**Tracked firefighting robot with two water monitors**

**Who needs it**
- Our crews protect industrial sites and build their own field equipment. They need a radio-controlled carrier that takes water where people can't go, and that they can repair themselves.
- 20 robots a year.

**Water**
- Two jets, aimed independently, together covering all round.
- At least 6 L/s each, both running, from 12 bar at the inlet. Throw 20 m.
- Raise to 75°. The forward jet must reach the floor within 2 m ahead. Jet and fog by remote control.
- Hose thread G1½ (ISO 228). The pump's shut-off pressure is 17 bar.

**Driving**
- Haul a full hose (800 N) on level ground against one forward jet.
- Climb and hold a 25° ramp without hose.
- At least 0.45 m/s.
- Stay upright on level ground with both jets level and abeam.

**Size and mass**
- Pass an 800 mm doorway.
- Up to 1,250 mm long with the monitors raised, and 1,150 mm high including aerials.
- Up to 200 kg dry.

**Power and safety**
- 24 V, to suit our chargers; peak draw 1,100 W; one hour of mixed work.
- The stop button, or loss of radio, must stop the drives, hold the robot and shut off the water.
- The operator sees along each jet.

**Environment**
- Smoke, soot, constant spray, rubble, and standing water 130 mm deep.

**Service**
- Two people change the batteries without lifting gear.

**Cost**
- Parts and bought units under €30,000 per robot, with little money for tooling.

**Who makes it**
- A general engineering works with machining, welding, sheet and tube work, assembly and testing. Outside suppliers offer castings, mouldings, gears, rubber, coatings and circuit boards.

The designer's answer:

**What the jets and the hose ask**

A ring nozzle with the area of a 16 mm tip, about 200 mm², passes 7.1 L/s at 7 bar. It pushes back with 2 × area × pressure = 280 N, and with 320 N when one jet runs alone at about 8 bar. Hauling on the level then takes 800 N for the hose, 320 N for the jet and about 195 N of rolling drag, roughly 1,315 N. A 200 kg robot on a 25° ramp needs 830 N plus 180 N of drag, so the hose sets the drives.

The jets also try to tip the robot. The tilt axes lie 633 mm above the floor, so two level jets abeam give 2 × 280 × 0.633 = 354 Nm. Here a light robot is the worse case. At my estimate of 195 kg with ballast, and 271 mm from the middle to the outer edge of the wheel treads, the weight holds 518 Nm; without the ballast, at 172 kg, it would hold 457 Nm.

**Keeping the pump from tipping the robot**

Without pressure control, 12 bar at the nozzles would give about 480 N each and 610 Nm abeam. A direct-acting regulator set to 9 bar therefore sits in the main line. It needs no power and can't be overruled by the pump operator. Its price is pressure: at 14.2 L/s and Kv 30 it loses (51/30)² = 2.9 bar.

Lowering both jets abeam raises the moment to 390 Nm. An inclinometer and a pressure transmitter let the controller halt the pan and shut one valve at nine tenths of the limit.

The hose must not pull high either. Hung on the inlet at 486 mm, it and a forward jet give 800 × 0.486 + 320 × 0.633 = 591 Nm. The crew therefore always straps the hose to the rear tow eyes at 110 mm, which cuts the moment to 291 Nm. If the strap is forgotten, a jet lowered 20° also lifts the nose, with its tilt axis 0.776 m ahead of the tracks' rear edge of contact: 800 × 0.486 + 320 × (0.633 × cos 20° + 0.776 × sin 20°) = 664 Nm. Without ballast the weight would hold only about 172 × 9.81 × 0.37 = 624 Nm, and the robot could tip.

So 23 kg of steel lies low in the tub, 0.346 m ahead of that edge, and brings the robot to 195 kg. That holds 624 + 23 × 9.81 × 0.346 = 702 Nm. The 5% left rests on an estimated centre of mass, so it is to be tested with a pull at the inlet. One 20 mm plate is welded to the floor between the batteries and the track motors, and four smaller ones are screwed on it.

**Two turrets on a hood that lifts off**

A single turntable carrying both nozzles would need one swivel fewer, but couldn't aim them independently. I put one turret forward and one aft, each panning ±90°, on a removable hood. Heavy items stay in a low tub: drives, electronics, batteries and ballast.

The tub is welded from 3 mm S235, which takes the track loads and knocks. The hood is 2 mm 5052 aluminium, because two people must lift it with its turrets and pipework. Four welded seats carry its weight and their coned pins take the jets' push; its screws only hold it down. Cut and folded sheet needs no mould, which suits 20 a year and the cost aim.

**Tracks without a track mould**

A moulded rubber track would run more quietly, but its large mould would spread over only 40 tracks a year. Two bought C2050 chains per side carry 34 laser-cut shoes, each with a vulcanised pad from one small mould. A damaged pad comes off with two screws.

Five turned nylon wheels per side run between the strands. The middle one has a flange beside the shoes to hold the track in a turn. Jack screws push the idler bar forward in slots with 48 mm of travel.

Each 450 W, 75:1 gearmotor gives 61 Nm rated and 97 Nm peak. At the sprocket's 81.4 mm radius, the two tracks pull 2 × 61/0.0814 = 1,500 N at 0.54 m/s. Gearing for 1 m/s would take 1,315 W at the tracks alone, above the power limit.

The track's pull must stay off the gearbox. A separate housing carries the shaft on two bearings 51.5 mm apart. With an allowance for chain tension, the peak pull is 1.6 kN; the overhang makes that 1.6 × 116/51.5 = 3.6 kN on the outer 6205, below its 7.8 kN static rating.

**Aiming against a steady push**

Each barrel's line passes through its tilt axis, so the jet gives no tilt moment. The barrel lies 55 mm beside the pan axis: 320 × 0.055 = 17.6 Nm, against 35 Nm rated. A spur drive would need a brake to hold this. A 50:1 worm set locks itself, and buying it finished avoids making the hardest gear.

Tilt uses a self-locking gearmotor and a 17:44 gear pair: 10 × 44/17 gives 26 Nm before mesh loss, 23 Nm rated.

Both swivels use two 61809 bearings and two O-rings on a hollow stainless spindle. Weep holes let leakage out before it reaches the bearings. Pipes and spindles are 304; gear cases, deck flanges and nozzle heads are machined from 6061. A sleeve moved 20 mm by a linear actuator changes jet to fog.

**One inlet, two valves**

A DN40 main runs from the strainer through the regulator to a tee between the turrets. Each branch has a motorised ball valve that shuts when power fails. Rigid welded branches would fight the deck holes; grooved couplings take up welding errors and let a valve out with its branch. Their keys carry 1.8 MPa × 1,412 mm² = 2.5 kN. An 18 bar relief valve, just above the pump's shut-off pressure, lets off water trapped behind the regulator as it warms.

**Power, leads and stopping**

Two 12 V, 45 Ah lead batteries store 1,080 Wh. Lithium would save weight, but lead serves the cost aim and its 26 kg sits low. With two thirds usable, an estimated mean of 450 W lasts 1.6 hours.

The contactor, the drive enables and both spring brakes are fed through the stop button, so pressing it stops the drives and shuts the valves. On loss of radio the controllers close the brakes and drop the contactor. The brakes hold 4 × 75 = 300 Nm per side; a 200 kg robot on the ramp asks 34 Nm.

Each turret has one trunk cable to a junction box, then four leads through a deck gland; the three that go to moving units hang slack. A camera rides beside each barrel. All seven hood plugs lie at the rear hatch, and no two kinds mate.

**Building and servicing it**

The tub is welded and coated before the drives, the four loose ballast plates, the tracks, electronics and batteries go in. These plates must come out again before a drive can. Turrets and manifold are built on the hood and pressure-tested there. The hood is then lowered and screwed down, the skirts slide on, and the plugs are joined through the hatch, which closes last. To change batteries, two people open the hatch, draw the plugs, undo the hood's four screws and lift an estimated 39 kg by two front handles and two bars at the hatch.

**Check against the brief**

- **Flow:** to be tested. At 6 L/s each, the nozzles need 5 bar and the regulator takes 2.1, leaving about 5 bar for strainer, pipes and valves. Water runs fast in the 32 mm passages, so these losses matter.
- **Throw of 20 m and fog:** to be tested.
- **Aim:** met. Both pans cover ±90° and both barrels reach 85° (75° asked). At 20° down, the front jet's line meets the floor 0.633/tan 20° = 1.7 m from its axis, within the 2 m allowed. The rear barrel only lowers 5°, and must stay level or above between 15° and 42° of pan to clear an aerial.
- **Inlet and pump:** G1½ met; pressure tightness to be tested.
- **Hauling:** torque met, 1,500 N against 1,315 N. Grip is to be tested, and is missed on a wet smooth floor: even with the ballast, 1,120/1,913 asks a friction coefficient of 0.59, which such a floor can't be relied on to give. Where the tracks slip, may crews haul with the jet shut?
- **Ramp and speed:** torque (1,010 of 1,500 N), brakes (34 of 300 Nm per side) and 0.54 m/s (0.45 asked) meet the targets; grip asks a friction coefficient of tan 25° = 0.47 and is to be tested wet. Should the tracks slip, the pads need softer rubber or ribs.
- **Jets abeam:** to be tested. 354 Nm against 195 × 9.81 × 0.271 = 518 Nm leaves 32%, but both the mass and the nozzle pressure are estimates.
- **Size:** met, at about 657 mm wide over screw heads, 1,105 mm long with tracks fully tensioned and barrels raised, and 1,014 mm high, against 800, 1,250 and 1,150 mm.
- **Mass:** estimated at 195 kg with the ballast; to be weighed. Should it pass 200 kg, loose ballast plates of 3.3 kg each are left out. Their four screws must then be 20 mm shorter for each plate, or they strike the tub's floor before they clamp. Each plate also takes 11 Nm from the hold against tipping, so the pull at the inlet must then be repeated.
- **Power and one hour:** 24 V met. Two 450 W motors at about 82% efficiency draw 1,100 W, so turrets can't be worked hard at the same moment. The controllers therefore limit the drives to keep the whole robot within 1,100 W; hauling 1,315 N at 0.45 m/s takes 592 W at the tracks, or about 800 W from the batteries after motor and gear losses. Peak and duration are to be measured.
- **Stop, radio loss and cameras:** provided; to be tested. The view through dense smoke isn't shown: if the zoom cameras lose the jet there, thermal ones must replace them, with windows that pass heat.
- **Spray and 130 mm water:** to be tested. The lowest unsealed opening in the tub is above 175 mm.
- **Battery change:** possible for two people, but the whole hood must come off.
- **Cost:** not costed; parts and bought units must be priced against the €30,000 before release.

Four more weak spots stay open. The drains leave only 44 mm of clearance under the tub, and the guide wheels' flanges only 13 mm beside the tracks. How high is the rubble your crews cross? If it's higher than these gaps, thicker track pads must lift the whole robot, the parts above the tracks must make room for them, and the tipping sums must be done again. The brakes have no hand release, so a dead robot must be dragged or slung; the gearmotors must get brakes that can be freed by hand from outside the tub. The tilt gears are open to grit and to fingers: here the need to work in soot and rubble is missed, and each pair must get a cover. Its shape has to be worked out, because the camera arm turns on the gear's outer face, 2 mm from the tilt motor, and near one end of the pan the gear passes only about 5 mm above the pan motor. A skid turn with the hose may take about 90 Nm on the outer track, above the continuous rating and close to the 97 Nm peak, so such turns must be short and are to be tested with a full hose.

The model that follows doesn't yet have the gear covers or such brakes. Please hold its release for them.

design.py (build123d, millimetres) builds the pieces and their assembly, and ends with product, the parts list, where each made piece names the folder of its shop programs. Its other words: bodies: what moves as one, the first standing still; joins: how the copies of a body hold; joints: a tree, each at 0 in the pose drawn; couples: gears, screws, belts and cables; rolls: how it runs on the floor; cables: drawn only; order: each copy with the way it comes from, and how far; show: about six seconds of the product at work; along: threaded on before the wire is fixed; carries: the load of its use; yearly: how many are made in a year; spec: the ratings, loads, sizes and flows of such a product; drives: what moves each axis; tools: tool points with their payload. Part 1 of 5:

FILE: design.py
"""Tracked firefighting robot with two water monitors. The nose points to -x; the robot's left is -y."""

import math
from collections import namedtuple
from functools import cache

from build123d import *


TIGHT, TIGHT_IN_NYLON = 0.02, 0.08  # bearing seats: N7 in metal; each ring also lies against a shoulder

# Hood
SKIN = 2
HOOD_HALF = 240
DECK, REAR_DECK = 500, 560
NOSE, RECESS, TAIL = -412, -381, 505
BROW, NOSE_RADIUS = 408, 23
STEP_FROM, STEP_TO = 285, 385
HOOD_SCREW_X, HOOD_SCREW_Z = (-85, 352), 397
VENT_X, VENT_TOP, VENT_PITCH, VENTS, VENT_LENGTH, VENT_WIDTH = 401, 516, 12, 7, 26, 4
LABEL_X, LABEL_Z, LABEL_SIZE = 12, 447, (146, 100, 0.5)
LAMP_Y, LAMP_Z = 172, 333
HATCH_Z, HATCH_SIZE, HATCH_LAP, HATCH_T = 345, (380, 170), 22, 1.5
BEAM_WIDTH, BEAM_LEG, BEAM_T = 112, 30, 3
INLET_Z, INLET_PCD = 486, 60
INLET_FLOAT, INLET_SHIM = 2, 2  # the inlet finds its place in wide holes, on a shim of 1 to 3 mm
INLET_DOUBLER = (136, 116, 5)
INLET_WALL = SKIN + INLET_DOUBLER[2] + INLET_SHIM
ISOLATOR_AT, STOP_AT, PANEL_HOLE = (175, 518), (105, 465), 22.5  # stop button
HANDLE_Y, HANDLE_Z, HANDLE_MOUTH, HANDLE_SCREWS = 80, 368, (100, 32, 8), [(y, z) for y in (-58, 58) for z in (-16, 16)]
GRAB_BAR, GRAB_BAR_Y, GRAB_BAR_Z = (100, 20, 16), 118, 412
ANTENNA_AT, ANTENNA_PCD, VIDEO_AERIAL_AT = (-54, 175), 36, (431, 190)
ANTENNA_BASE_H, ANTENNA_FOOT_D = 76, 64
ANTENNA_BUSH, ANTENNA_STEM, HOOD_GAP = (20, 4), 24, 2
HOOD_SEATS, HOOD_SEAT, HOOD_REST = ((-345, 314), (469, 275)), (30, 10, 36), (68, 35, 5)  # the hood stands on a seat in each corner
HOOD_PIN_Y, HOOD_PIN_D, HOOD_PIN_H, HOOD_PIN_PLAY = 219, 12, 22, 1
TURRET_X, STUB_X, JUNCTION_SCREWS = 245, 151, [(x, y) for x in (-20, 20) for y in (-55, 55)]

# Skirts
SKIRT_HALF = 325
FENDER_Z, FENDER_FALL = 231, 4.5
SKIRT_FRONT, SKIRT_KNEE, SKIRT_HEM = -497, 221, 82
HEM_FROM, HEM_TO, SKIRT_HEEL = -315, 475, 194
SKIRT_SCREW_X, SKIRT_SCREW_Z = (-141, 297), 200
SKIRT_TAB, SKIRT_TAB_X = (30, 7), (-320, -170, -45, 170, 310, 455)
BRACKET_T, BRACKET_WIDTH, BRACKET_Z, BRACKET_FOOT_Z, BRACKET_HOLES = 4, 44, 150, (132, 110), (-12, 12)
GUSSET = (100, 40)

# Tub
TUB_T, TUB_HALF = 3, 198
TUB_IN = TUB_HALF - TUB_T
TUB_FRONT, TUB_REAR, TUB_FLOOR, TUB_KNEE, TUB_CHIN, TUB_LIP = -376, 484, 48, -280, 131, 316  # the lip reaches up behind the hood's front edge
TUB_TOP, SILL, DOUBLER = (320, 280), (15, 30, 584), (138, 132, 4)
DRAIN_THREAD, DRAINS = 16, [(x, s * (TUB_IN - 35)) for x in (0, TUB_REAR - 25) for s in (-1, 1)]
COVER_Z, COVER_T, COVER_TO = 275, 1.5, 40
MEMBER, MEMBER_X, MEMBER_HOLES = 25, (TUB_FRONT + TUB_T, 0), (-150, 0, 150)
BRIDGE_WIDTH, BRIDGE_Z, BRIDGE_SOCKET_Y, BRIDGE_FUSE_Y, CHARGE_AT = 50, 244, 40, -80, (-140, 190)
BRIDGE_X = TUB_REAR - TUB_T - BRIDGE_WIDTH / 2
POST_WIDTH, POST_FROM, POST_TO, POST_PLAY, EAR_Z = 40, 290, 412, 0.2, 380
TOW_EYE, TOW_EYE_HOLE, TOW_EYE_Y, TOW_EYE_Z = (42, 56, 5), 20, 170, (265, 110)
BATTERY, BATTERY_X, TRAY_T, CUSHION, CUSHION_SQUEEZED = (197, 165, 170), -155, 1.5, (150, 18, 6), 4
PILLAR_D, PILLAR_OFFSET, BAR_T, BAR_PAD_T, BAR_PAD_SQUEEZED = 12, 112, 5, 10, 7
BATTERY_Y, BATTERY_Z = BATTERY[1] / 2 + 0.1, TUB_FLOOR + TUB_T + TRAY_T
CLAMP_Z = BATTERY_Z + BATTERY[2] + BAR_PAD_SQUEEZED
BALLAST_X, BALLAST_BASE, BALLAST_PLATE, BALLAST_PLATES = 70, (204, 286, 20), (134, 160, 20), 4  # between batteries and track motors, clear of the drains
BALLAST_Z = TUB_FLOOR + TUB_T + BALLAST_BASE[2]
BALLAST_TOP = BALLAST_Z + BALLAST_PLATES * BALLAST_PLATE[2]

# Tracks: two strands of C2050 double-pitch chain with inward A1 tabs
PITCH, ROLLER_D, CHAIN_INNER, LINK_T, LINK_H = 31.75, 10.16, 9.5, 2, 15
PLATFORM, TAB_HOLE, TAB_REACH = 11, 16, 24
LINKS, FIRST_PIN_X = 68, -252
TRACK_Y, STRAND = 260, 36
SHOE, PAD_T = (54, 100, 3), 15
PIN_Z = PLATFORM + SHOE[2] + PAD_T
SPROCKET_TEETH, IDLER_TEETH, PLATE_T = 16, 10, 8
TOOTH_HEIGHT, TOOTH_CHAMFER, TOOTH_CHAMFER_ANGLE = 5, 2, 30
SPROCKET_R, IDLER_R = (PITCH / 2 / math.sin(math.pi / n) for n in (SPROCKET_TEETH, IDLER_TEETH))
SPROCKET_X, SPROCKET_Z, IDLER_Z = 416, PIN_Z + SPROCKET_R, 215
WHEEL_D, WHEEL_PITCH, WHEELS, TREAD = 100, 136, 5, 22
GUIDE_FLANGE_D, GUIDE_FLANGE_T, GUIDE_NECK_D, TRACK_PLAY = 110, 8, 58, 1
WHEEL_Z = SHOE[2] + PAD_T + WHEEL_D / 2
WHEEL_X = [FIRST_PIN_X + k * WHEEL_PITCH for k in range(WHEELS)]
HUB_D, HUB_SPIGOT, HUB_PCD = 78, 52, 66
HUB_HALF = STRAND + PLATE_T / 2
OVERHANG = TRACK_Y - TUB_HALF
WHEEL_BEARING, BEARING_GAP = (20, 47, 14), 10  # 6204
AXLE_BORE, AXLE_LENGTH = 12.5, OVERHANG + BEARING_GAP + WHEEL_BEARING[2] + 0.2
JACK_Y, JACK_LENGTH, IDLER_SLOT = 150, 110, (-460, -412)

# Track drives, measured outward from the gearmotor's face
DRIVE_Y, DRIVE_PCD, DRIVE_PILOT, GEARBOX = 130, 80, 62, (100, 70)
FLOAT_BEARING, FLOAT_BEARING_AT, DRIVE_FLOAT = (25, 47, 12), 8, 0.5  # 6005, free to slide in an H7 seat
DRIVE_BEARING, DRIVE_BEARING_AT, DRIVE_SEAL_AT = (25, 52, 15), 58, 74  # 6205, next to the sprocket; it alone locates the shaft
DRIVE_FLANGE_T, DRIVE_WAIST, HOLLOW_SHAFT_PROUD = 12, 66, 4
CIRCLIP_T, CIRCLIP_GROOVE = 1.2, (23.9, 1.3)  # DIN 471, 25
HOUSING_LENGTH = TUB_IN - DRIVE_Y
HUB_FROM = TRACK_Y - HUB_HALF - DRIVE_Y
SHAFT_FROM, SHAFT_TO = 4 - GEARBOX[1], HUB_FROM + 2 * HUB_HALF - 1
DRIVE_KEY, DRIVE_KEY_AT, DRIVE_KEY_SUNK = (8, 7, 50), (-33, HUB_FROM + HUB_HALF), 4  # DIN 6885

# Pipework: DIN 11850 DN40 tube and DIN 11852 elbows
PIPE_D, PIPE_BORE, ELBOW_R, LINK_PIPE = 41, 38, 60, 70
WATERWAY, SEAL_BORE, SEAL_CORD = 32, 42, 2.5
SPIGOT_D, GROOVE_D, GROOVE_W = SEAL_BORE - 0.1, SEAL_BORE - 4, 3.3
G_1_5, G_1_25, G_1_5_PITCH, G_QUARTER, G_QUARTER_PITCH = 47.8, 41.91, 2.309, 13.16, 1.337  # ISO 228 G1 1/2, G1 1/4 and G1/4
FLANGE_D, FLANGE_T, VALVE_PCD, VALVE_FLANGE_T, FACE_SEAL = 92, 12, 76, 7, 35
VALVE_LENGTH, VALVE_THREAD, THREAD_RELIEF, NIPPLE_FOOT = 80, 16, 4, 12
FLANGE_Z = DECK - SKIN - BEAM_T
VALVE_Z = FLANGE_Z - FLANGE_T - VALVE_FLANGE_T - THREAD_RELIEF - VALVE_LENGTH / 2
MANIFOLD_Z = VALVE_Z - VALVE_LENGTH / 2 - NIPPLE_FOOT - ELBOW_R
MAIN_Y = -2 * ELBOW_R  # the main runs beside the rear valve to the tee between both
RISER_WAY = Vector(0, MAIN_Y, MANIFOLD_Z - INLET_Z)
RISER_PIPE = RISER_WAY.length - 2 * ELBOW_R
REGULATOR_LENGTH, REGULATOR_TO = 130, TURRET_X + ELBOW_R - NIPPLE_FOOT
MAIN_PIPE = REGULATOR_TO - REGULATOR_LENGTH - NIPPLE_FOOT - ELBOW_R
GROOVED_D, GROOVED_BORE, PIPE_GROOVE, PIPE_GROOVE_AT, PIPE_GAP = 42.4, 35, (39, 7.95), 15.9, 3  # cut groove of AWWA C606 for 1 1/4 inch
GROOVED_STUB = (TURRET_X - 2 * ELBOW_R - PIPE_GAP) / 2
WASTE_D, WASTE_WALL, WASTE_BEND, WASTE_GRIP, WASTE_X, WASTE_END = 10, 1, 25, 10, 494, 236  # relief and drain pipes

# Turrets; heights are above the deck
WORM_TEETH = 50
TOOTH = 360 / WORM_TEETH
TURRETS = {"front": dict(x=-TURRET_X, heading=180, pan=-TOOTH, tilt=61, drawn_back=20), "rear": dict(x=TURRET_X, heading=0, pan=0, tilt=63, drawn_back=0)}
PAN_RANGE, PATTERN_TRAVEL = (-90, 90), 20
TILT_RANGE = {"front": (-20, 85), "rear": (-5, 85)}  # on its hard stop the rear barrel just clears the corners of the raised deck
OVERRUN, STOP_PIN_D, STOP_R_PAN, STOP_R_TILT = 3, 8, 35, 34  # hard stops lie so many degrees beyond each range
DRIVE_TURN, PIPE_FALL, MOTOR_RISE = 2 * TOOTH, 16, 22
NECK_D, NECK_H, NECK_PCD = 62, 26, 52
CASE_D, CASE_BORE, CASE_FROM, CASE_TO, COVER_TOP = 98, 82, 36, 74, 82
CASE_PCD, CASE_SCREWS, PAN_SENSOR_ANGLE, PAN_SENSOR_Z = 90, (-110, -55, 0, 55, 110), -80, 66
SOCKET_LENGTH = TAIL - INLET_WALL - REGULATOR_TO - NIPPLE_FOOT - 2 * ELBOW_R

# Swivel, measured from the spindle's nose
SWIVEL_BEARING, RING_SHOULDER, SPACER, GEAR_WIDTH = (45, 58, 7), 49.5, 8, 14  # 61809
SWIVEL_SEAT, RACE_SHOULDER, END_FLOAT = SWIVEL_BEARING[1] + 0.02, 54, 0.2  # H7: the outer rings slide into pedestal and tilt housing by hand
NOSE_D, TILT_SPACER = SEAL_BORE - 0.3, 30  # only the O-rings touch the seal bore
SEAT_FROM, NUT_THREAD, NUT_T, SEAL_GROOVES, SEAL_END, SPINDLE_LENGTH = 24, 44, 8, (2, 7.3), 13.5, 97
SEAT_TO = SEAT_FROM + 2 * SWIVEL_BEARING[2] + 2 * SPACER + GEAR_WIDTH
MOTOR_PLATE_AT = SEAT_FROM + 2 * SWIVEL_BEARING[2] + TILT_SPACER
PAN_WHEEL_AT, TILT_GEAR_AT = SEAT_FROM + SWIVEL_BEARING[2] + SPACER, MOTOR_PLATE_AT + SPACER
TILT_SEAT_TO = TILT_GEAR_AT + GEAR_WIDTH
SWIVEL_KEY, PAN_KEY, SWIVEL_KEY_SUNK = (6, 6, 13), (6, 6, 18), 3.5  # DIN 6885 A and B
STOP_CAM_R, STOP_CAM_HUB_D, STOP_CAM_T = 37.5, 56, 5
PAN_KEY_AT, PAN_KEY_SEAT = PAN_WHEEL_AT + GEAR_WIDTH + STOP_CAM_T - PAN_KEY[2] / 2, (*PAN_KEY[:2], PAN_KEY[2] + PAN_KEY[0])
PAN_NOSE_Z, TILT_INLET, TILT_SPINDLE_LENGTH = 9, 19, TILT_SEAT_TO + 16
MAGNET_R, TILT_SENSOR_R = 36, 37.5

# Pan worm drive
WORM_MODULE, WORM_PITCH_D, WORM_HELIX = 1.5, 18, 4.8
WORM_LEAD = math.pi * WORM_MODULE / math.cos(math.radians(WORM_HELIX))
WHEEL_PITCH_R = WORM_LEAD * WORM_TEETH / (2 * math.pi)
WORM_OFFSET, WORM_Z = 46.7, PAN_NOSE_Z + PAN_WHEEL_AT + GEAR_WIDTH / 2
WORM_MIDDLE, WORM_THREAD, WORM_SET_SCREW = 30, 26, 63
WORM_LENGTH = WORM_MIDDLE + CASE_D / 2
ADAPTER, ADAPTER_T, ADAPTER_INNER, ADAPTER_OUTER = 54, 6, 13.5, 21.5
PAN_MOTOR_D, PAN_MOTOR_LENGTH = 52, 105

# Tilt drive, measured along the tilt axis from the spindle's nose
TILT_MODULE, TILT_TEETH, PINION_TEETH = 2, 44, 17
PINION_OFFSET = TILT_MODULE * (TILT_TEETH + PINION_TEETH) / 2
TILT_FLANGE_D, TILT_PCD, MOTOR_PLATE_T, MOTOR_SPACER = 88, 75, 5, 27
PINION_KEY, PINION_KEY_SUNK, PINION_KEY_AT = (4, 4, 20), 2.5, -12  # DIN 6885
TILT_MOTOR_AT = MOTOR_PLATE_AT + MOTOR_PLATE_T + MOTOR_SPACER
TILT_MOTOR_FEET, TILT_MOTOR_AXIS, TILT_MOTOR_END = [(0, -25), (27, -12), (27, 12)], 29, 96
CAP_D, CAP_LENGTH = 42, 40

# Barrel and nozzle, measured along the barrel from the tilt axis
BARREL_D, BARREL_TO, HEAD_D, HEAD_FROM, HEAD_TO = 44.5, 205, 56, 186, 278
SLEEVE_D, COLLAR_D, SLEEVE_FROM, SLEEVE_TO, COLLAR = 76, 80, 212, 305, 14
SPIDER_AT, SPIDER_T, SPIDER_D, SLEEVE_SEAL_AT, NOZZLE_GASKET_T = 207, 4, 41, 240, 2.5
GUIDE_RING, GUIDE_RING_T, GUIDE_RING_AT, SLEEVE_GAP = (52.9, 6.3), 1.5, (214, 269), 0.3  # the sleeve slides on two PTFE rings and touches no metal
ACTUATOR_D, ACTUATOR_OFFSET, ACTUATOR_FOOT, ACTUATOR_EYE, ACTUATOR_SPAN = 36, 60, 76, 275, (64, 243)
CAMERA_D, CAMERA_LENGTH, CAMERA_RISE, CAMERA_FROM, CAMERA_SIDE = 50, 205, 42, 64, TILT_SEAT_TO + 15
CAMERA_ARM_T, CAMERA_SHELF_T, CAMERA_ARM_SCREWS, CAMERA_SCREWS = 8, 6, [(26, 22), (33, -8)], (-15, 15)

# Electronics
BOX_X, BOX_Z, BOX_SIZE, BOX_FEET = 190, 182, (270, 360, 78.6), [(x, y) for x in (-115, 115) for y in (-165, 165)]
MOUNT_H, LUG = 15, 40
# Every lead leaves the box by a socket. No two kinds mate: each has its own shell, or its own keys. The two power plugs go to the isolator's two studs, either way round.
Connector = namedtuple("Connector", "thread keys contacts")
CONNECTORS = {"Power": Connector(24, (), "one pole, 120 A, touch-proof, red"), "Minus": Connector(20, (), "one pole, 120 A, black"), "Lead": Connector(12, (0,), "two poles, 4 A"),
              "Aerial": Connector(16, (), "coaxial"), "Video": Connector(10, (), "coaxial"),
              "Trunk": Connector(27, (0, 100), "24 poles of 5 A and one coaxial, keying A"), "Rear trunk": Connector(27, (0, 160), "24 poles of 5 A and one coaxial, keying B"),
              "Left drive": Connector(32, (0, 100), "two poles of 50 A and six of 5 A, keying A"), "Right drive": Connector(32, (0, 160), "two poles of 50 A and six of 5 A, keying B")}
SHELF_TO, SHELF_Z = 235, 62  # the box reaches back to the hatch under a shelf, which carries the fuses and the hood's sockets
SHELF_SOCKETS = {"Trunk": (205, -155), "Aerial": (210, -95), "Lead": (165, 70), "Power": (212, 95), "Rear trunk": (167, 135), "Video": (215, 160)}
FRONT_SOCKETS, FRONT_SOCKET_Z = {"Left drive": -92, "Minus": -15, "Right drive": 92}, 36
FUSE_BLOCK_AT, FUSE_WINDOW, FUSE_BLOCK_SCREWS = (195, 5), (40, 50, 4), [(x, y) for x in (-16, 16) for y in (-32, 32)]
BOARD_SIZE, BOARD_AT, STANDOFF = (130, 100, 1.6), [(-20, -102), (-20, 102)], 10
BOARD_PLUGS = {"wheel": (-52, -22), "turret": (-50, 12), "signals": (57, 3), "stop": (-40, 36), "supply": (-16, -32), "driver": (14, 34), "coil": (54, 34), "radio": (57, -26), "link": (42, -38)}
BOARD_HOLES = [(x, y) for x in (-60, 0, 60) for y in (-45, 45)]
UNITS = {"Track driver": ((-25, 0), (115, 86, 40)), "Contactor": ((85, 0), (60, 50, 58)), "Radio modem": ((88, -108), (62, 90, 24)), "Video transmitter": ((88, 118), (62, 70, 24)),
         "Minus bus": ((88, 54), (60, 40, 24)), "Inclinometer": ((88, -44), (60, 28, 24))}

SIDE, END = Plane.XZ, Plane.YZ
X, Y, Z = Vector(1, 0, 0), Vector(0, 1, 0), Vector(0, 0, 1)
CUT = Mode.SUBTRACT
COARSE = {3: 0.5, 4: 0.7, 5: 0.8, 6: 1, 8: 1.25, 10: 1.5, 12: 1.75}
CLEARANCE = {3: 3.4, 4: 4.5, 5: 5.5, 6: 6.6, 8: 9, 12: 13}
CLINCH_HOLE = {5: 6.4, 6: 8.7}


# ---------------------------------------------------------------- sketches and features

def polar(r, angle, z=0):
    return Vector(r * math.cos(math.radians(angle)), r * math.sin(math.radians(angle)), z)


def bolt_circle(pcd, count, start=0, z=0):
    return [polar(pcd / 2, start + 360 * k / count, z) for k in range(count)]


def outline(*corners):
    """A flat face through corners (x, y), or (x, y, radius) where one is rounded."""
    points, ends, edges = [Vector(c[0], c[1]) for c in corners], [], []
    for k, c in enumerate(corners):
        here = points[k]
        if len(c) < 3 or not c[2]:
            ends.append([here])
            continue
        u, v = (points[k - 1] - here).normalized(), (points[(k + 1) % len(points)] - here).normalized()
        half = math.radians(u.get_angle(v)) / 2
        run = c[2] / math.tan(half)
        ends.append([here + u * run, here + (u + v).normalized() * (c[2] / math.sin(half) - c[2]), here + v * run])
    for this, following in zip(ends, ends[1:] + ends[:1]):
        if len(this) == 3:
            edges.append(Edge.make_three_point_arc(*this))
        if (following[0] - this[-1]).length > 1e-6:
            edges.append(Edge.make_line(this[-1], following[0]))
    return Face(Wire(edges))


def oblong(length, width, radius=0, at=(0, 0)):
    return outline(*[(at[0] + x * length / 2, at[1] + y * width / 2, radius) for x, y in ((-1, -1), (1, -1), (1, 1), (-1, 1))])


def hexagon(across_flats):
    return outline(*[tuple(p)[:2] for p in bolt_circle(across_flats / math.cos(math.pi / 6), 6)])


def strip(t, *corners):
    """Bent sheet seen edge on: corners (x, y) or (x, y, inner radius) of one face; the metal lies to their left. The usual radius is t."""
    points = [Vector(c[0], c[1]) for c in corners]
    lefts = [Z.cross(b - a).normalized() for a, b in zip(points, points[1:])]
    near, far = [], []
    for k, p in enumerate(points):
        a, b = lefts[max(k - 1, 0)], lefts[min(k, len(lefts) - 1)]
        q, r = p + (a + b) * (t / (1 + a.dot(b))), corners[k][2] if len(corners[k]) > 2 else t
        radii = (0, 0) if k in (0, len(points) - 1) else (r + t, r) if a.cross(b).Z > 0 else (r, r + t)
        near.append((p.X, p.Y, radii[0]))
        far.append((q.X, q.Y, radii[1]))
    return outline(*near, *far[::-1])


def section(*corners):
    """The half section of a round piece about Z: corners (diameter, z), or (diameter, z, chamfer)."""
    points, out = [Vector(c[0] / 2, 0, c[1]) for c in corners], []
    for k, (c, p) in enumerate(zip(corners, points)):
        out += [p + (q - p).normalized() * c[2] for q in (points[k - 1], points[(k + 1) % len(points)])] if len(c) > 2 else [p]
    return Face(Wire.make_polygon(out))


def groove(d, z, root=GROOVE_D, width=GROOVE_W):
    """Corners of an O-ring groove on a diameter, toward +Z."""
    return [(d, z), (root, z), (root, z + width), (d, z + width)]


def prism(face, start, end, plane=Plane.XY, mode=Mode.ADD):
    extrude(plane.offset(start) * face, end - start, dir=plane.z_dir, mode=mode)


def block(x, y, z, mode=Mode.ADD):
    prism(outline((x[0], y[0]), (x[1], y[0]), (x[1], y[1]), (x[0], y[1])), *z, mode=mode)


def rod(d, at, along, length, mode=Mode.ADD):
    add(Solid.make_cylinder(d / 2, length, Plane(Vector(at), z_dir=along)), mode=mode)


def pierce(d, points, start, end, plane=Plane.XY):
    """Round holes through sheet."""
    add([Solid.make_cylinder(d / 2, end - start, Plane(plane.from_local_coords((*tuple(p)[:2], start)), z_dir=plane.z_dir)) for p in points], mode=CUT)


Bore = namedtuple("Bore", "at along d depth through tap pitch thread countersink flat reamed", defaults=(False, 0, 0, 0, 0, False, False))


def drilled(points, along, d, depth, through=True, **more):
    return [Bore(Vector(p), Vector(along), d, depth, through, **more) for p in points]


def tapped(points, along, size, length, through=False, pitch=None):
    pitch = pitch or COARSE[size]
    return drilled(points, along, round((size - pitch) * 20) / 20, length + (0 if through else 3 * pitch), through, tap=size, pitch=pitch, thread=length)


def drill(bores):
    tools = []
    for b in bores:
        mouth = [(b.countersink, -0.01), (b.countersink, 0), (b.d, (b.countersink - b.d) / 2)] if b.countersink else [(b.tap or b.d, -0.01)]
        thread = [(b.tap, b.thread), (b.d, b.thread)] if b.tap and not b.through else []
        foot = [(b.tap or b.d, b.depth), (0, b.depth)] if b.through or b.flat else [(b.d, b.depth), (0, b.depth + 0.3 * b.d)]
        tools.append(Plane(b.at, z_dir=b.along) * Solid.revolve(section((0, -0.01), *mouth, *thread, *foot), 360, Axis.Z))
    add(tools, mode=CUT)


def thread(male, d, pitch, start, end):
    return {"male": male, "d": d, "pitch": pitch, "from": list(start), "to": list(end)}


def coaxial(male, d, pitch, start, end):
    return thread(male, d, pitch, (0, 0, start), (0, 0, end))


def threads_of(bores):
    return [thread(False, b.tap, b.pitch, b.at, b.at + b.along * b.thread) for b in bores if b.tap]


def key_seat(key, shaft_d, sunk, at):
    """A round-ended keyway on the shaft's +X side."""
    prism(oblong(key[0], key[2], key[0] / 2, (0, at)), shaft_d / 2 - sunk, shaft_d / 2 + 1, END, CUT)


def keyway_depth(key, shaft_d, sunk):
    return shaft_d / 2 - sunk + key[1] + 0.3


def pan_walls(length, width, height, t):
    """A folded pan, open to +Z; its walls meet edge to edge at the corners, above a relief."""
    for a, b, plane in ((length, width, SIDE), (width, length, END)):
        prism(strip(t, (-a / 2, height), (-a / 2, 0), (a / 2, 0), (a / 2, height)), -b / 2 + 2 * t, b / 2 - 2 * t, plane)
        for side in (-1, 1):
            prism(oblong(t, height - 3 * t, at=(side * (a - t) / 2, (height + 3 * t) / 2)), -b / 2 + t + 0.3, b / 2 - t - 0.3, plane)


def gear_face(pitch_r, module, teeth, backlash, addendum=1):
    """Involute teeth of 20 degrees; the first is centred on +X."""
    base, tip, root = pitch_r * math.cos(math.radians(20)), pitch_r + addendum * module, pitch_r - 1.25 * module
    involute = lambda r: math.sqrt((r / base) ** 2 - 1) - math.acos(base / r) if r > base else 0
    half = lambda r: math.degrees(math.pi / 2 / teeth - backlash / 2 / pitch_r + involute(pitch_r) - involute(r))
    low, edges = max(base, root), []
    for k in range(teeth):
        a, flank = 360 * k / teeth, (low, (low + tip) / 2, tip)
        for side in (-1, 1):
            edges.append(Edge.make_three_point_arc(*[polar(r, a + side * half(r)) for r in flank]))
            if low > root:
                edges.append(Edge.make_line(polar(root, a + side * half(low)), polar(low, a + side * half(low))))
        edges.append(Edge.make_three_point_arc(*[polar(tip, a + side * half(tip)) for side in (-1, 0, 1)]))
        edges.append(Edge.make_line(polar(root, a + half(low)), polar(root, a + 360 / teeth - half(low))))
    return Face(Wire(edges))


def sprocket_face(radius, teeth):
    """Teeth for the chain's rollers; the first gap is centred on +X."""
    seat, tip, edges = ROLLER_D / 2 + 0.15, radius + TOOTH_HEIGHT, []
    for k in range(teeth):
        a = 360 * k / teeth
        centre, mouth = polar(radius, a), math.degrees(9 / tip)
        arc = [centre + polar(seat, a + turn) for turn in (240, 180, 120)]
        edges += [Edge.make_line(polar(tip, a - mouth), arc[0]), Edge.make_three_point_arc(*arc), Edge.make_line(arc[2], polar(tip, a + mouth)),
                  Edge.make_three_point_arc(polar(tip, a + mouth), polar(tip, a + 180 / teeth), polar(tip, a + 360 / teeth - mouth))]
    return Face(Wire(edges))


def fender(x):
    """Height of the skirt's top ledge."""
    return FENDER_Z + (TAIL - x) * math.tan(math.radians(FENDER_FALL))


# ---------------------------------------------------------------- the run of the chain

def chain_run(idler_x):
    """The pins in side view (x, z), link by link round front wheel, sprocket and idler, and what is left to close the loop."""
    wheels = [(Vector(FIRST_PIN_X, PIN_Z + WHEEL_D / 2), WHEEL_D / 2), (Vector(SPROCKET_X, SPROCKET_Z), SPROCKET_R), (Vector(idler_x, IDLER_Z), IDLER_R)]
    wheels = [(complex(c.X, c.Y), r) for c, r in wheels]
    normals = [(b - a) / abs(b - a) * complex((ra - rb) / abs(b - a), -math.sqrt(1 - ((ra - rb) / abs(b - a)) ** 2)) for (a, ra), (b, rb) in zip(wheels, wheels[1:] + wheels[:1])]
    legs = []
    for k, n in enumerate(normals):
        (a, ra), (b, rb), turn = wheels[k], wheels[(k + 1) % 3], normals[(k + 1) % 3] / n
        legs.append((abs(b + n * rb - a - n * ra), lambda s, p=a + n * ra, n=n: p + 1j * n * s))
        legs.append((rb * (math.atan2(turn.imag, turn.real) % math.tau), lambda s, b=b, n=n, r=rb: b + n * r * complex(math.cos(s / r), math.sin(s / r))))
    whole = sum(length for length, _ in legs)

    def point(s):
        s %= whole
        for length, leg in legs:
            if s <= length + 1e-9:
                return leg(s)
            s -= length

    s, pins = 0, []
    for _ in range(LINKS):
        pins.append(point(s))
        step = PITCH
        for _ in range(8):
            step += PITCH - abs(point(s + step) - pins[-1])
        s += step
    return [Vector(p.real, p.imag) for p in pins], whole - s


def taut_idler():
    x = sum(IDLER_SLOT) / 2
    for _ in range(12):
        x += chain_run(x)[1] / 1.8
    return x


IDLER_X = taut_idler()
PINS = chain_run(IDLER_X)[0]
CHAIN_LINKS = [((a + b) / 2, (b - a).normalized()) for a, b in zip(PINS, PINS[1:] + PINS[:1])]


# ---------------------------------------------------------------- tub

def tub_top(x):
    return TUB_TOP[0] + (TUB_TOP[1] - TUB_TOP[0]) * (x - TUB_FRONT) / (TUB_REAR - TUB_FRONT)


BRACKET_SCREWS = [(dx, z - BRACKET_Z) for dx in BRACKET_HOLES for z in BRACKET_FOOT_Z]
BRACKET_FEET = [(x + dx, BRACKET_Z + dz) for x in SKIRT_SCREW_X for dx, dz in BRACKET_SCREWS]
DRIVE_SCREWS = bolt_circle(DRIVE_PCD, 4, 45)


def make_tub_side():
    ears = [c for x in HOOD_SCREW_X[::-1] for c in ((x + 32, tub_top(x + 32), 6), (x + 26, EAR_Z, 6), (x - 26, EAR_Z, 6), (x - 32, tub_top(x - 32), 6))]
    nose = [(TUB_FRONT, 268, 10), (IDLER_SLOT[0] - 24, IDLER_Z + 28, 20), (IDLER_SLOT[0] - 24, IDLER_Z - 28, 20), (TUB_FRONT - 6, TUB_CHIN - 3), (TUB_KNEE, TUB_FLOOR)]
    with BuildPart() as side:
        prism(outline((TUB_REAR, TUB_FLOOR), (TUB_REAR, tub_top(TUB_REAR), 3), *ears, (TUB_FRONT, tub_top(TUB_FRONT), 3), *nose), -TUB_T, 0, SIDE)
        prism(oblong(IDLER_SLOT[1] - IDLER_SLOT[0] + 13, 13, 6.5, (sum(IDLER_SLOT) / 2, IDLER_Z)), -TUB_T, 0, SIDE, CUT)
        pierce(AXLE_BORE, [(x, WHEEL_Z) for x in WHEEL_X], -TUB_T, 0, SIDE)
        pierce(DRIVE_PILOT + 0.4, [(SPROCKET_X, SPROCKET_Z)], -TUB_T, 0, SIDE)
        pierce(CLEARANCE[8], [p + (SPROCKET_X, SPROCKET_Z) for p in DRIVE_SCREWS], -TUB_T, 0, SIDE)
        for x in SKIRT_TAB_X:
            prism(Pos(x, fender(x)) * Rot(0, 0, -FENDER_FALL) * oblong(SKIRT_TAB[0] + 4, SKIN + 1, 0.5, (0, -SKIN / 2)), -TUB_T, 0, SIDE, CUT)
        pierce(CLINCH_HOLE[6], BRACKET_FEET, -TUB_T, 0, SIDE)
    return side.part


SILL_X, SILL_Z = WHEEL_X[WHEELS // 2], TUB_FLOOR + TUB_T + SILL[1] / 2
SILL_HOLES = tapped([(SILL[0] / 2, WHEEL_Z - SILL_Z, x - SILL_X) for x in WHEEL_X], -X, 12, SILL[0], True)


def make_sill():
    """Takes the road wheels' bolts and spreads their moment along side and floor."""
    with BuildPart() as sill:
        prism(oblong(*SILL[:2]), -SILL[2] / 2, SILL[2] / 2)
        drill(SILL_HOLES)
    return sill.part


BALLAST_SCREWS = [(x, y) for x in (-50, 50) for y in (-62, 62)]
BALLAST_BASE_HOLES = tapped([(x, y, BALLAST_BASE[2]) for x, y in BALLAST_SCREWS], -Z, 8, BALLAST_BASE[2], True)


def make_ballast_base():
    """Welded to the floor; low enough for the track motors to pass over it."""
    with BuildPart() as base:
        prism(oblong(*BALLAST_BASE[:2]), 0, BALLAST_BASE[2])
        drill(BALLAST_BASE_HOLES)
    return base.part


def make_ballast_plate():
    with BuildPart() as plate:
        prism(oblong(*BALLAST_PLATE[:2]), 0, BALLAST_PLATE[2])
        pierce(CLEARANCE[8], BALLAST_SCREWS, 0, BALLAST_PLATE[2])
    return plate.part


def make_drive_doubler():
    length, high, t = DOUBLER
    with BuildPart() as doubler:
        prism(oblong(length, high, 3, (TUB_REAR - SPROCKET_X - length / 2, TUB_FLOOR - SPROCKET_Z + high / 2)), 0, t)
        pierce(DRIVE_PILOT + 1, [(0, 0)], 0, t)
        pierce(CLEARANCE[8], DRIVE_SCREWS, 0, t)
    return doubler.part


def make_tub_floor():
    with BuildPart() as floor:
        prism(strip(TUB_T, (TUB_FRONT, TUB_LIP), (TUB_FRONT, TUB_CHIN), (TUB_KNEE, TUB_FLOOR), (TUB_REAR, TUB_FLOOR), (TUB_REAR, COVER_Z)), -TUB_IN, TUB_IN, SIDE)
        pierce(DRAIN_THREAD + 0.4, DRAINS, TUB_FLOOR, TUB_FLOOR + TUB_T)
        pierce(PANEL_HOLE, [CHARGE_AT], TUB_REAR - TUB_T, TUB_REAR, END)
    return floor.part


def angle_face(leg):
    return outline((0, 0), (leg, 0), (leg, TUB_T), (TUB_T, TUB_T), (TUB_T, leg), (0, leg))


MEMBER_HOLE, LUG_HOLE = 15, TUB_IN - BOX_FEET[1][1]
CROSS_MEMBER_HOLES = drilled([(MEMBER_HOLE, 0, z) for z in MEMBER_HOLES], Y, CLINCH_HOLE[5], TUB_T)
BOX_LUG_HOLES = drilled([(LUG_HOLE, 0, 0)], Y, CLINCH_HOLE[5], TUB_T)


def make_cross_member():
    with BuildPart() as member:
        prism(angle_face(MEMBER), -TUB_IN, TUB_IN)
        drill(CROSS_MEMBER_HOLES)
    return member.part


def make_cable_bridge():
    """The rear cross member, just under the hatch. It carries the battery's socket and the charging fuse."""
    half = BRIDGE_WIDTH / 2
    with BuildPart() as bridge:
        prism(strip(TUB_T, (half, 0), (-half, 0), (-half, -MEMBER)), -TUB_IN, TUB_IN, SIDE)
        pierce(socket_hole("Power"), [(0, BRIDGE_SOCKET_Y)], -TUB_T, 0)
        pierce(PANEL_HOLE, [(0, BRIDGE_FUSE_Y)], -TUB_T, 0)
    return bridge.part


def make_box_lug():
    with BuildPart() as lug:
        prism(angle_face(LUG), -LUG / 2, LUG / 2)
        drill(BOX_LUG_HOLES)
    return lug.part


POST_DEPTH = HOOD_HALF - SKIN - TUB_HALF - POST_PLAY


def make_hood_post():
    """A channel that the tub's side closes to a box; its tongue leads the hood on. Its screw only holds the hood down."""
    half, top = POST_WIDTH / 2, POST_TO - HOOD_SCREW_Z
    with BuildPart() as post:
        prism(strip(TUB_T, (half, 0), (half, POST_DEPTH), (-half, POST_DEPTH), (-half, 0)), POST_FROM - HOOD_SCREW_Z, top)
        prism(strip(TUB_T, (POST_DEPTH, top), (POST_DEPTH, top + 14), (POST_DEPTH - 8, top + 32)), 7 - half, half - 7, END)
        rod(CLINCH_HOLE[6], (0, POST_DEPTH, 0), -Y, TUB_T, CUT)
    return post.part


HOOD_SEAT_HOLES = drilled([(0, HOOD_SEAT[1] / 2, HOOD_PIN_Y - TUB_HALF)], -Y, HOOD_PIN_D, HOOD_SEAT[1])


def make_hood_seat():
    """Takes the hood's weight, and by its pin the jets and the hose, next to the tub's end wall."""
    with BuildPart() as seat:
        prism(oblong(*HOOD_SEAT[:2]), 0, HOOD_SEAT[2])
        drill(HOOD_SEAT_HOLES)
    return seat.part


def make_hood_pin():
    d, foot = HOOD_PIN_D - 0.05, -HOOD_SEAT[1]
    with BuildPart() as pin:
        revolve(section((0, foot), (d, foot), (d, HOOD_PIN_H - 14), (4, HOOD_PIN_H), (0, HOOD_PIN_H)), Axis.Z)
    return pin.part


def make_tow_eye():
    """For towing, slinging and lashing. The hose is strapped to the rear pair, so that its drag acts low."""
    length, high, t = TOW_EYE
    with BuildPart() as eye:
        prism(outline((0, -high / 2), (length, -18, 16), (length, 18, 16), (0, high / 2)), -t / 2, t / 2)
        pierce(TOW_EYE_HOLE, [(length - TOW_EYE_HOLE, 0)], -t / 2, t / 2)
    return eye.part


TRAY_INSIDE, TRAY_LEDGE = (BATTERY[0] / 2 + CUSHION_SQUEEZED, BATTERY_Y + BATTERY[1] / 2 + CUSHION_SQUEEZED), 20


def make_battery_tray():
    with BuildPart() as tray:
        pan_walls(*[2 * (half + TRAY_T) for half in TRAY_INSIDE], 25, TRAY_T)
        for side in (-1, 1):
            prism(oblong(BATTERY[0] - 2 * TRAY_LEDGE, BATTERY[1] - 2 * TRAY_LEDGE, 10, (0, side * BATTERY_Y)), 0, TRAY_T, mode=CUT)
    return tray.part


def make_battery_cushion():
    with BuildPart() as cushion:
        prism(oblong(*CUSHION[:2], 2), 0, CUSHION[2])
    return cushion.part


PILLAR_LENGTH = CLAMP_Z - TUB_FLOOR - TUB_T
BATTERY_PILLAR_HOLES = tapped([(0, 0, PILLAR_LENGTH)], -Z, 6, 14)
FUSE_SCREWS, FUSE_FOOT = [(-50, 0), (50, 0)], 7
BATTERY_BAR_HOLES = tapped([(x, y, BAR_T) for x, y in FUSE_SCREWS], -Z, 5, BAR_T, True)


def make_battery_pillar():
    with BuildPart() as pillar:
        rod(PILLAR_D, (0, 0, 0), Z, PILLAR_LENGTH)
        drill(BATTERY_PILLAR_HOLES)
    return pillar.part


def make_battery_bar():
    with BuildPart() as bar:
        prism(oblong(2 * PILLAR_OFFSET + 24, 50, 8), 0, BAR_T)
        pierce(CLEARANCE[6], [(-PILLAR_OFFSET, 0), (PILLAR_OFFSET, 0)], 0, BAR_T)
        drill(BATTERY_BAR_HOLES)
    return bar.part


def make_battery_pad():
    with BuildPart() as pad:
        prism(oblong(BATTERY[0] - 10, 46, 4), -BAR_PAD_T, 0)
    return pad.part


COVER_SCREWS = [(x, y) for x in (MEMBER_X[0] + MEMBER_HOLE, MEMBER_X[1] - MEMBER_HOLE) for y in MEMBER_HOLES]


def make_battery_cover():
    """Keeps drips off the batteries and the plugs behind them; what gets past leaves by the floor's drains."""
    half = TUB_IN - 4
    with BuildPart() as cover:
        prism(strip(COVER_T, (-half, 15), (-half, 0), (half, 0), (half, 15)), MEMBER_X[0] + 2, COVER_TO, END)
        pierce(CLEARANCE[6], COVER_SCREWS, 0, COVER_T)
    return cover.part


# ---------------------------------------------------------------- skirts

LEDGE = Pos(TAIL, 0, FENDER_Z) * Rot(0, FENDER_FALL, 0)


def on_ledge(x, z):
    """A point of the side view, measured along the sloping ledge and square to it."""
    p = Plane(LEDGE).to_local_coords(Vector(x, 0, z))
    return p.X, p.Z


def make_left_skirt():
    """The ledge's tabs stick in slots of the tub: after two screws it slides off under the hood's edge."""
    front, bend, ledge_edge = on_ledge(SKIRT_FRONT, fender(SKIRT_FRONT))[0], -3 * SKIN, -TUB_HALF - 1
    hem = [(*on_ledge(x, z), 3) for x, z in ((SKIRT_FRONT, SKIRT_KNEE), (HEM_FROM, SKIRT_HEM), (HEM_TO, SKIRT_HEM), (TAIL, SKIRT_HEEL))]
    with BuildPart() as skirt:
        prism(strip(SKIN, (ledge_edge, 0), (-SKIRT_HALF, 0), (-SKIRT_HALF, bend)), front, 0, END)
        prism(outline((front, bend), *hem, (0, bend)), SKIRT_HALF - SKIN, SKIRT_HALF, SIDE)
        prism(strip(SKIN, (front, 0), (front - 5, 0), (front - 14, -12)), -ledge_edge + 2, SKIRT_HALF - 3 * SKIN, SIDE)
        for x in SKIRT_TAB_X:
            prism(oblong(SKIRT_TAB[0], 2 * SKIRT_TAB[1], 3, (on_ledge(x, fender(x))[0], ledge_edge)), -SKIN, 0)
        pierce(CLEARANCE[6], [on_ledge(x, SKIRT_SCREW_Z) for x in SKIRT_SCREW_X], SKIRT_HALF - SKIN, SKIRT_HALF, SIDE)
    return skirt.part


def make_right_skirt():
    return mirror(make_left_skirt(), Plane.XZ)


BRACKET_REACH = SKIRT_HALF - SKIN - TUB_HALF


def make_skirt_bracket():
    under = -BRACKET_T
    with BuildPart() as bracket:
        prism(strip(BRACKET_T, (BRACKET_T, BRACKET_FOOT_Z[1] - BRACKET_Z - 10), (BRACKET_T, under), (BRACKET_REACH, under), (BRACKET_REACH, SKIRT_SCREW_Z - BRACKET_Z + 14)), -BRACKET_WIDTH / 2, BRACKET_WIDTH / 2, END)
        pierce(CLEARANCE[6], BRACKET_SCREWS, -BRACKET_T, 0, SIDE)
        pierce(CLEARANCE[5], [(x, OVERHANG) for x in BRACKET_HOLES], under, 0)
        rod(CLINCH_HOLE[6], (0, BRACKET_REACH, SKIRT_SCREW_Z - BRACKET_Z), -Y, BRACKET_T, CUT)
    return bracket.part


def make_bracket_gusset():
    (length, deep), clip = GUSSET, BRACKET_T + 1
    with BuildPart() as gusset:
        prism(outline((clip, 0), (0, -clip), (0, -deep), (6, -deep), (length, -5), (length, 0)), -BRACKET_T / 2, BRACKET_T / 2)
    return gusset.part


def upper_run(x):
    """Height of the shoes' backs on the upper run."""
    middle, way = min((link for link in CHAIN_LINKS if link[1].X < -0.9), key=lambda link: abs(link[0].X))
    return middle.Y + (x - middle.X) * way.Y / way.X - PLATFORM / way.X


GUIDE_T, GUIDE_SPAN = 20, (SKIRT_SCREW_X[0] - 90, SKIRT_SCREW_X[1] + 26)
TRACK_GUIDE_HOLES = drilled([(x + dx, 0, GUIDE_T / 2) for x in SKIRT_SCREW_X for dx in BRACKET_HOLES], Y, 3.6, 18, False)


def make_track_guide():
    top = lambda x, drop=0: (x, upper_run(x) - BRACKET_Z - 0.1 - drop)
    (front, rear), (first, last) = GUIDE_SPAN, SKIRT_SCREW_X
    with BuildPart() as guide:
        prism(outline((first - 24, 0, 4), (first + 24, 0, 4), (*top(first + 70, 32), 20), (*top(last - 50, 32), 20), (last - 24, 0, 4), (rear, 0, 4),
                      (*top(rear, 6), 4), top(rear - 25), top(front + 25), (*top(front, 6), 4), (*top(front, 30), 10)), 0, GUIDE_T)
        drill(TRACK_GUIDE_HOLES)
    return guide.part


# ---------------------------------------------------------------- running gear

SHOE_SCREWS = [(0, side * (STRAND - TAB_HOLE)) for side in (-1, 1)]


def make_track_shoe():
    with BuildPart() as shoe:
        prism(oblong(SHOE[0], SHOE[1], 2), 0, SHOE[2])
        pierce(CLEARANCE[5], SHOE_SCREWS, 0, SHOE[2])
    return shoe.part


PAD_DRAFT, PAD_WELL = 5, 11


def make_track_pad():
    with BuildPart() as pad:
        extrude(Pos(0, 0, SHOE[2]) * oblong(SHOE[0], SHOE[1], 2), PAD_T, dir=Z, taper=PAD_DRAFT)
        with Locations(*[(x, y, SHOE[2]) for x, y in SHOE_SCREWS]):
            Cone(PAD_WELL / 2, PAD_WELL / 2 + 0.5, PAD_T, align=(Align.CENTER, Align.CENTER, Align.MIN), mode=CUT)
    return pad.part


HUB_SCREWS = bolt_circle(HUB_PCD, 4, 45)
CHAIN_WHEEL_HOLES = drilled([p + Z * PLATE_T for p in HUB_SCREWS], -Z, CLEARANCE[6], PLATE_T)
HUB_HOLES = [*tapped([p + Z * PLATE_T for p in HUB_SCREWS], Z, 6, 14), *tapped([p + Z * (2 * HUB_HALF - PLATE_T) for p in HUB_SCREWS], -Z, 6, 14)]


def chamfer_teeth(radius):
    """Both sides of the teeth are chamfered, to lead the chain on."""
    tip, run = 2 * (radius + TOOTH_HEIGHT + 1), 1 + TOOTH_CHAMFER / math.tan(math.radians(TOOTH_CHAMFER_ANGLE))
    deep = run * math.tan(math.radians(TOOTH_CHAMFER_ANGLE))
    for face, inward in ((0, 1), (PLATE_T, -1)):
        revolve(section((tip - 2 * run, face), (tip, face), (tip, face + inward * deep)), Axis.Z, mode=CUT)


def make_sprocket_plate(chamfered=True):
    with BuildPart() as plate:
        prism(sprocket_face(SPROCKET_R, SPROCKET_TEETH), 0, PLATE_T)
        if chamfered:
            chamfer_teeth(SPROCKET_R)
        pierce(HUB_SPIGOT + 0.3, [(0, 0)], 0, PLATE_T)
        pierce(26, bolt_circle(112, 8, 22.5), 0, PLATE_T)
        drill(CHAIN_WHEEL_HOLES)
    return plate.part


def make_idler_plate(chamfered=True):
    with BuildPart() as plate:
        prism(sprocket_face(IDLER_R, IDLER_TEETH), 0, PLATE_T)
        if chamfered:
            chamfer_teeth(IDLER_R)
        pierce(HUB_SPIGOT + 0.3, [(0, 0)], 0, PLATE_T)
        drill(CHAIN_WHEEL_HOLES)
    return plate.part


def hub_outside():
    end = 2 * HUB_HALF
    return [(HUB_SPIGOT, 0, 0.5), (HUB_SPIGOT, PLATE_T), (HUB_D, PLATE_T, 1), (HUB_D, end - PLATE_T, 1), (HUB_SPIGOT, end - PLATE_T), (HUB_SPIGOT, end, 0.5)]


WHEEL_RINGS = [side * (BEARING_GAP + WHEEL_BEARING[2] / 2) - GROOVE_W / 2 for side in (1, -1)]


def wheel_bore(middle, half, tight, rings=False):
    """Two bearing seats about a shoulder, toward -Z; each may have a groove for an O-ring."""
    d, shoulder = WHEEL_BEARING[1] - tight, WHEEL_BEARING[1] - 6
    outer, inner = (groove(d, middle + z, WHEEL_BEARING[1] + 4)[::-1] * rings for z in WHEEL_RINGS)
    return [(d, middle + half, 0.6), *outer, (d, middle + BEARING_GAP), (shoulder, middle + BEARING_GAP), (shoulder, middle - BEARING_GAP), (d, middle - BEARING_GAP), *inner, (d, middle - half, 0.6)]


HUB_KEYWAY = keyway_depth(DRIVE_KEY, DRIVE_BEARING[0], DRIVE_KEY_SUNK)


def make_drive_hub():
    bore = DRIVE_BEARING[0] + 0.05
    with BuildPart() as hub:
        revolve(section(*hub_outside(), (bore, 2 * HUB_HALF, 0.6), (bore, 0, 0.6)), Axis.Z)
        block((0, HUB_KEYWAY), (-DRIVE_KEY[0] / 2, DRIVE_KEY[0] / 2), (0, 2 * HUB_HALF), CUT)
        drill(HUB_HOLES)
    return hub.part


def make_idler_hub():
    with BuildPart() as hub:
        revolve(section(*hub_outside(), *wheel_bore(HUB_HALF, HUB_HALF, TIGHT)), Axis.Z)
        drill(HUB_HOLES)
    return hub.part

WHEEL_HALF, GUIDE_FLANGE_AT = BEARING_GAP + WHEEL_BEARING[2], SHOE[1] / 2 + TRACK_PLAY


def wheel_outside():
    tread, shoulder = TREAD / 2, WHEEL_D - 14
    return [(shoulder, -WHEEL_HALF, 3), (shoulder, -tread), (WHEEL_D, -tread, 0.5), (WHEEL_D, tread, 0.5), (shoulder, tread), (shoulder, WHEEL_HALF, 3)]


def make_road_wheel():
    """The tread runs on the shoes; the shoulders guide it between the two strands. O-rings grip the bearings when the nylon swells."""
    with BuildPart() as wheel:
        revolve(section(*wheel_outside(), *wheel_bore(0, WHEEL_HALF, TIGHT_IN_NYLON, True)), Axis.Z)
    return wheel.part


def make_guide_wheel():
    """The middle road wheel reaches over the outer strand; its flange runs beside the shoes and holds the track in a turn."""
    face, mouth = GUIDE_FLANGE_AT + GUIDE_FLANGE_T, WHEEL_BEARING[1] + 1
    with BuildPart() as wheel:
        revolve(section(*wheel_outside(), (GUIDE_NECK_D, WHEEL_HALF), (GUIDE_NECK_D, GUIDE_FLANGE_AT), (GUIDE_FLANGE_D, GUIDE_FLANGE_AT, 1), (GUIDE_FLANGE_D, face, 2), (mouth, face, 1), (mouth, WHEEL_HALF + 1),
                        (WHEEL_BEARING[1] - TIGHT_IN_NYLON, WHEEL_HALF), *wheel_bore(0, WHEEL_HALF, TIGHT_IN_NYLON, True)[1:]), Axis.Z)
    return wheel.part


def make_stub_axle():
    d, seat = WHEEL_BEARING[0], OVERHANG - BEARING_GAP - WHEEL_BEARING[2]
    with BuildPart() as axle:
        revolve(section((AXLE_BORE, 0), (38, 0, 0.5), (38, 5, 1), (26, 8), (26, seat), (d, seat), (d, AXLE_LENGTH, 0.6), (AXLE_BORE, AXLE_LENGTH)), Axis.Z)
    return axle.part


IDLER_BAR_D = 30
IDLER_BAR_HOLES = [*tapped([(0, 0, -TUB_IN)], Z, 12, 24), *tapped([(0, 0, TUB_IN)], -Z, 12, 24),
                   *tapped([(-IDLER_BAR_D / 2, 0, side * JACK_Y) for side in (-1, 1)], X, 8, IDLER_BAR_D, True)]


def make_idler_bar():
    with BuildPart() as bar:
        rod(IDLER_BAR_D, (0, 0, -TUB_IN), Z, 2 * TUB_IN)
        drill(IDLER_BAR_HOLES)
    return bar.part


DRIVE_HOUSING_HOLES = drilled(DRIVE_SCREWS, Z, CLEARANCE[8], HOUSING_LENGTH)
DRIVE_SPACER_AT, HOUSING_NOSE = FLOAT_BEARING_AT + FLOAT_BEARING[2], DRIVE_SEAL_AT + 8


def make_drive_housing():
    """The bearings stand 51.5 apart, so the outer one takes 2.25 times the track's pull: 3.6 kN at the peak torque, of 7.8 static."""
    fixed, free, shoulder = DRIVE_BEARING[1] - TIGHT, FLOAT_BEARING[1] + TIGHT, DRIVE_SPACER_AT + DRIVE_FLOAT
    flange, waist_end = GEARBOX[0] - 2, HOUSING_LENGTH - DRIVE_FLANGE_T
    with BuildPart() as housing:
        revolve(section((free, 0, 0.8), (flange, 0, 1), (flange, DRIVE_FLANGE_T), (DRIVE_WAIST, DRIVE_FLANGE_T), (DRIVE_WAIST, waist_end), (flange, waist_end), (flange, HOUSING_LENGTH, 1),
                        (DRIVE_PILOT, HOUSING_LENGTH), (DRIVE_PILOT, HOUSING_NOSE, 1), (fixed, HOUSING_NOSE, 0.8), (fixed, DRIVE_BEARING_AT), (42, DRIVE_BEARING_AT), (42, shoulder), (free, shoulder)), Axis.Z)
        drill(DRIVE_HOUSING_HOLES)
    return housing.part


DRIVE_SHAFT_HOLES = tapped([(0, 0, SHAFT_TO)], -Z, 10, 22)


def make_drive_shaft():
    """Collar and circlip hold the inner rings. The gearmotor's hollow shaft slides on its key and touches neither."""
    d, collar, clip = DRIVE_BEARING[0], DRIVE_BEARING_AT + DRIVE_BEARING[2], FLOAT_BEARING_AT - CIRCLIP_GROOVE[1]
    loose, seat = d - TIGHT, d + TIGHT / 2  # h7 and k5
    with BuildPart() as shaft:
        revolve(section((0, SHAFT_FROM + 3), (3.5, SHAFT_FROM), (loose, SHAFT_FROM, 1), (loose, HOLLOW_SHAFT_PROUD), (seat, HOLLOW_SHAFT_PROUD + 1), *groove(seat, clip, *CIRCLIP_GROOVE), (seat, collar),
                        (30, collar, 0.8), (30, HUB_FROM, 0.5), (d, HUB_FROM), (d, SHAFT_TO, 1), (0, SHAFT_TO)), Axis.Z)
        for at in DRIVE_KEY_AT:
            key_seat(DRIVE_KEY, d, DRIVE_KEY_SUNK, at)
        drill(DRIVE_SHAFT_HOLES)
    return shaft.part


SHAFT_WASHER_T = 5


def make_shaft_washer():
    with BuildPart() as washer:
        rod(36, (0, 0, 0), Z, SHAFT_WASHER_T)
        pierce(10.5, [(0, 0)], 0, SHAFT_WASHER_T)
    return washer.part


def sleeve(outside, bore, length, chamfer=0.3):
    with BuildPart() as ring:
        inner = [chamfer] * (bore > 10)
        revolve(section((bore, 0, *inner), (outside, 0, chamfer), (outside, length, chamfer), (bore, length, *inner)), Axis.Z)
    return ring.part


def make_drive_spacer():
    return sleeve(31, DRIVE_BEARING[0] + 0.2, DRIVE_BEARING_AT - DRIVE_SPACER_AT)


# ---------------------------------------------------------------- hood

HOOD_IN = HOOD_HALF - SKIN
HOOD_TOP = [(TAIL, REAR_DECK), (STEP_TO, REAR_DECK), (STEP_FROM, DECK), (NOSE, DECK, NOSE_RADIUS), (NOSE, BROW + RECESS - NOSE, NOSE_RADIUS), (RECESS, BROW), (RECESS, fender(RECESS) + HOOD_GAP)]
NECK_SCREWS = bolt_circle(NECK_PCD, 6, DRIVE_TURN)
ANTENNA_SCREWS = bolt_circle(ANTENNA_PCD, 3, 90)
INLET_SCREWS = bolt_circle(INLET_PCD, 4, 45)
HATCH_SCREWS = [(y * (HATCH_SIZE[0] - HATCH_LAP) / 2, z * (HATCH_SIZE[1] - HATCH_LAP) / 2) for y in (-1, -1 / 3, 1 / 3, 1) for z in (-1, 1)]
STUB_THREAD = 25


def make_hood_side():
    edge = [(*c[:2], c[2] + SKIN) if len(c) > 2 else c for c in HOOD_TOP]
    with BuildPart() as side:
        prism(outline(*edge, (TAIL, fender(TAIL) + HOOD_GAP)), -SKIN, 0, SIDE)
        for k in range(VENTS):
            prism(oblong(VENT_LENGTH, VENT_WIDTH, VENT_WIDTH / 2, (VENT_X, VENT_TOP - k * VENT_PITCH)), -SKIN, 0, SIDE, CUT)
        pierce(7, [(x, HOOD_SCREW_Z) for x in HOOD_SCREW_X], -SKIN, 0, SIDE)
    return side.part


def make_deck():
    under = DECK - SKIN
    with BuildPart() as deck:
        prism(strip(SKIN, *HOOD_TOP), -HOOD_IN, HOOD_IN, SIDE)
        for side in (-1, 1):
            pierce(SEAL_BORE + 0.4, [(side * TURRET_X, 0)], under, DECK)
            pierce(CLEARANCE[5], [p + (side * TURRET_X, 0) for p in NECK_SCREWS], under, DECK)
            pierce(STUB_THREAD + 0.4, [(side * STUB_X, 0)], under, DECK)
            pierce(CLEARANCE[4], [(side * STUB_X + x, y) for x, y in JUNCTION_SCREWS], under, DECK)
        pierce(ANTENNA_BUSH[0] + 0.4, [ANTENNA_AT], under, DECK)
        pierce(CLEARANCE[5], [p + ANTENNA_AT for p in ANTENNA_SCREWS], under, DECK)
        pierce(8.4, [VIDEO_AERIAL_AT], REAR_DECK - SKIN, REAR_DECK)
        pierce(16.4, [(side * LAMP_Y, LAMP_Z) for side in (-1, 1)], RECESS, RECESS + SKIN, END)
        for side in (-1, 1):
            prism(oblong(*HANDLE_MOUTH, (side * HANDLE_Y, HANDLE_Z)), RECESS, RECESS + SKIN, END, CUT)
            pierce(CLEARANCE[4], [(side * HANDLE_Y + y, HANDLE_Z + z) for y, z in HANDLE_SCREWS], RECESS, RECESS + SKIN, END)
    return deck.part


def make_rear_wall():
    foot, top = fender(TAIL) + HOOD_GAP + 0.2, REAR_DECK - SKIN
    with BuildPart() as wall:
        prism(oblong(2 * HOOD_IN, top - foot, at=(0, (top + foot) / 2)), -SKIN, 0, END)
        prism(oblong(HATCH_SIZE[0] - 2 * HATCH_LAP, HATCH_SIZE[1] - 2 * HATCH_LAP, 15, (0, HATCH_Z)), -SKIN, 0, END, CUT)
        pierce(CLINCH_HOLE[5], [(y, HATCH_Z + z) for y, z in HATCH_SCREWS], -SKIN, 0, END)
        pierce(SEAL_BORE + 2 * INLET_FLOAT, [(0, INLET_Z)], -SKIN, 0, END)
        pierce(5 + 2 * INLET_FLOAT, [p + (0, INLET_Z) for p in INLET_SCREWS], -SKIN, 0, END)
        pierce(PANEL_HOLE, [ISOLATOR_AT, STOP_AT], -SKIN, 0, END)
    return wall.part
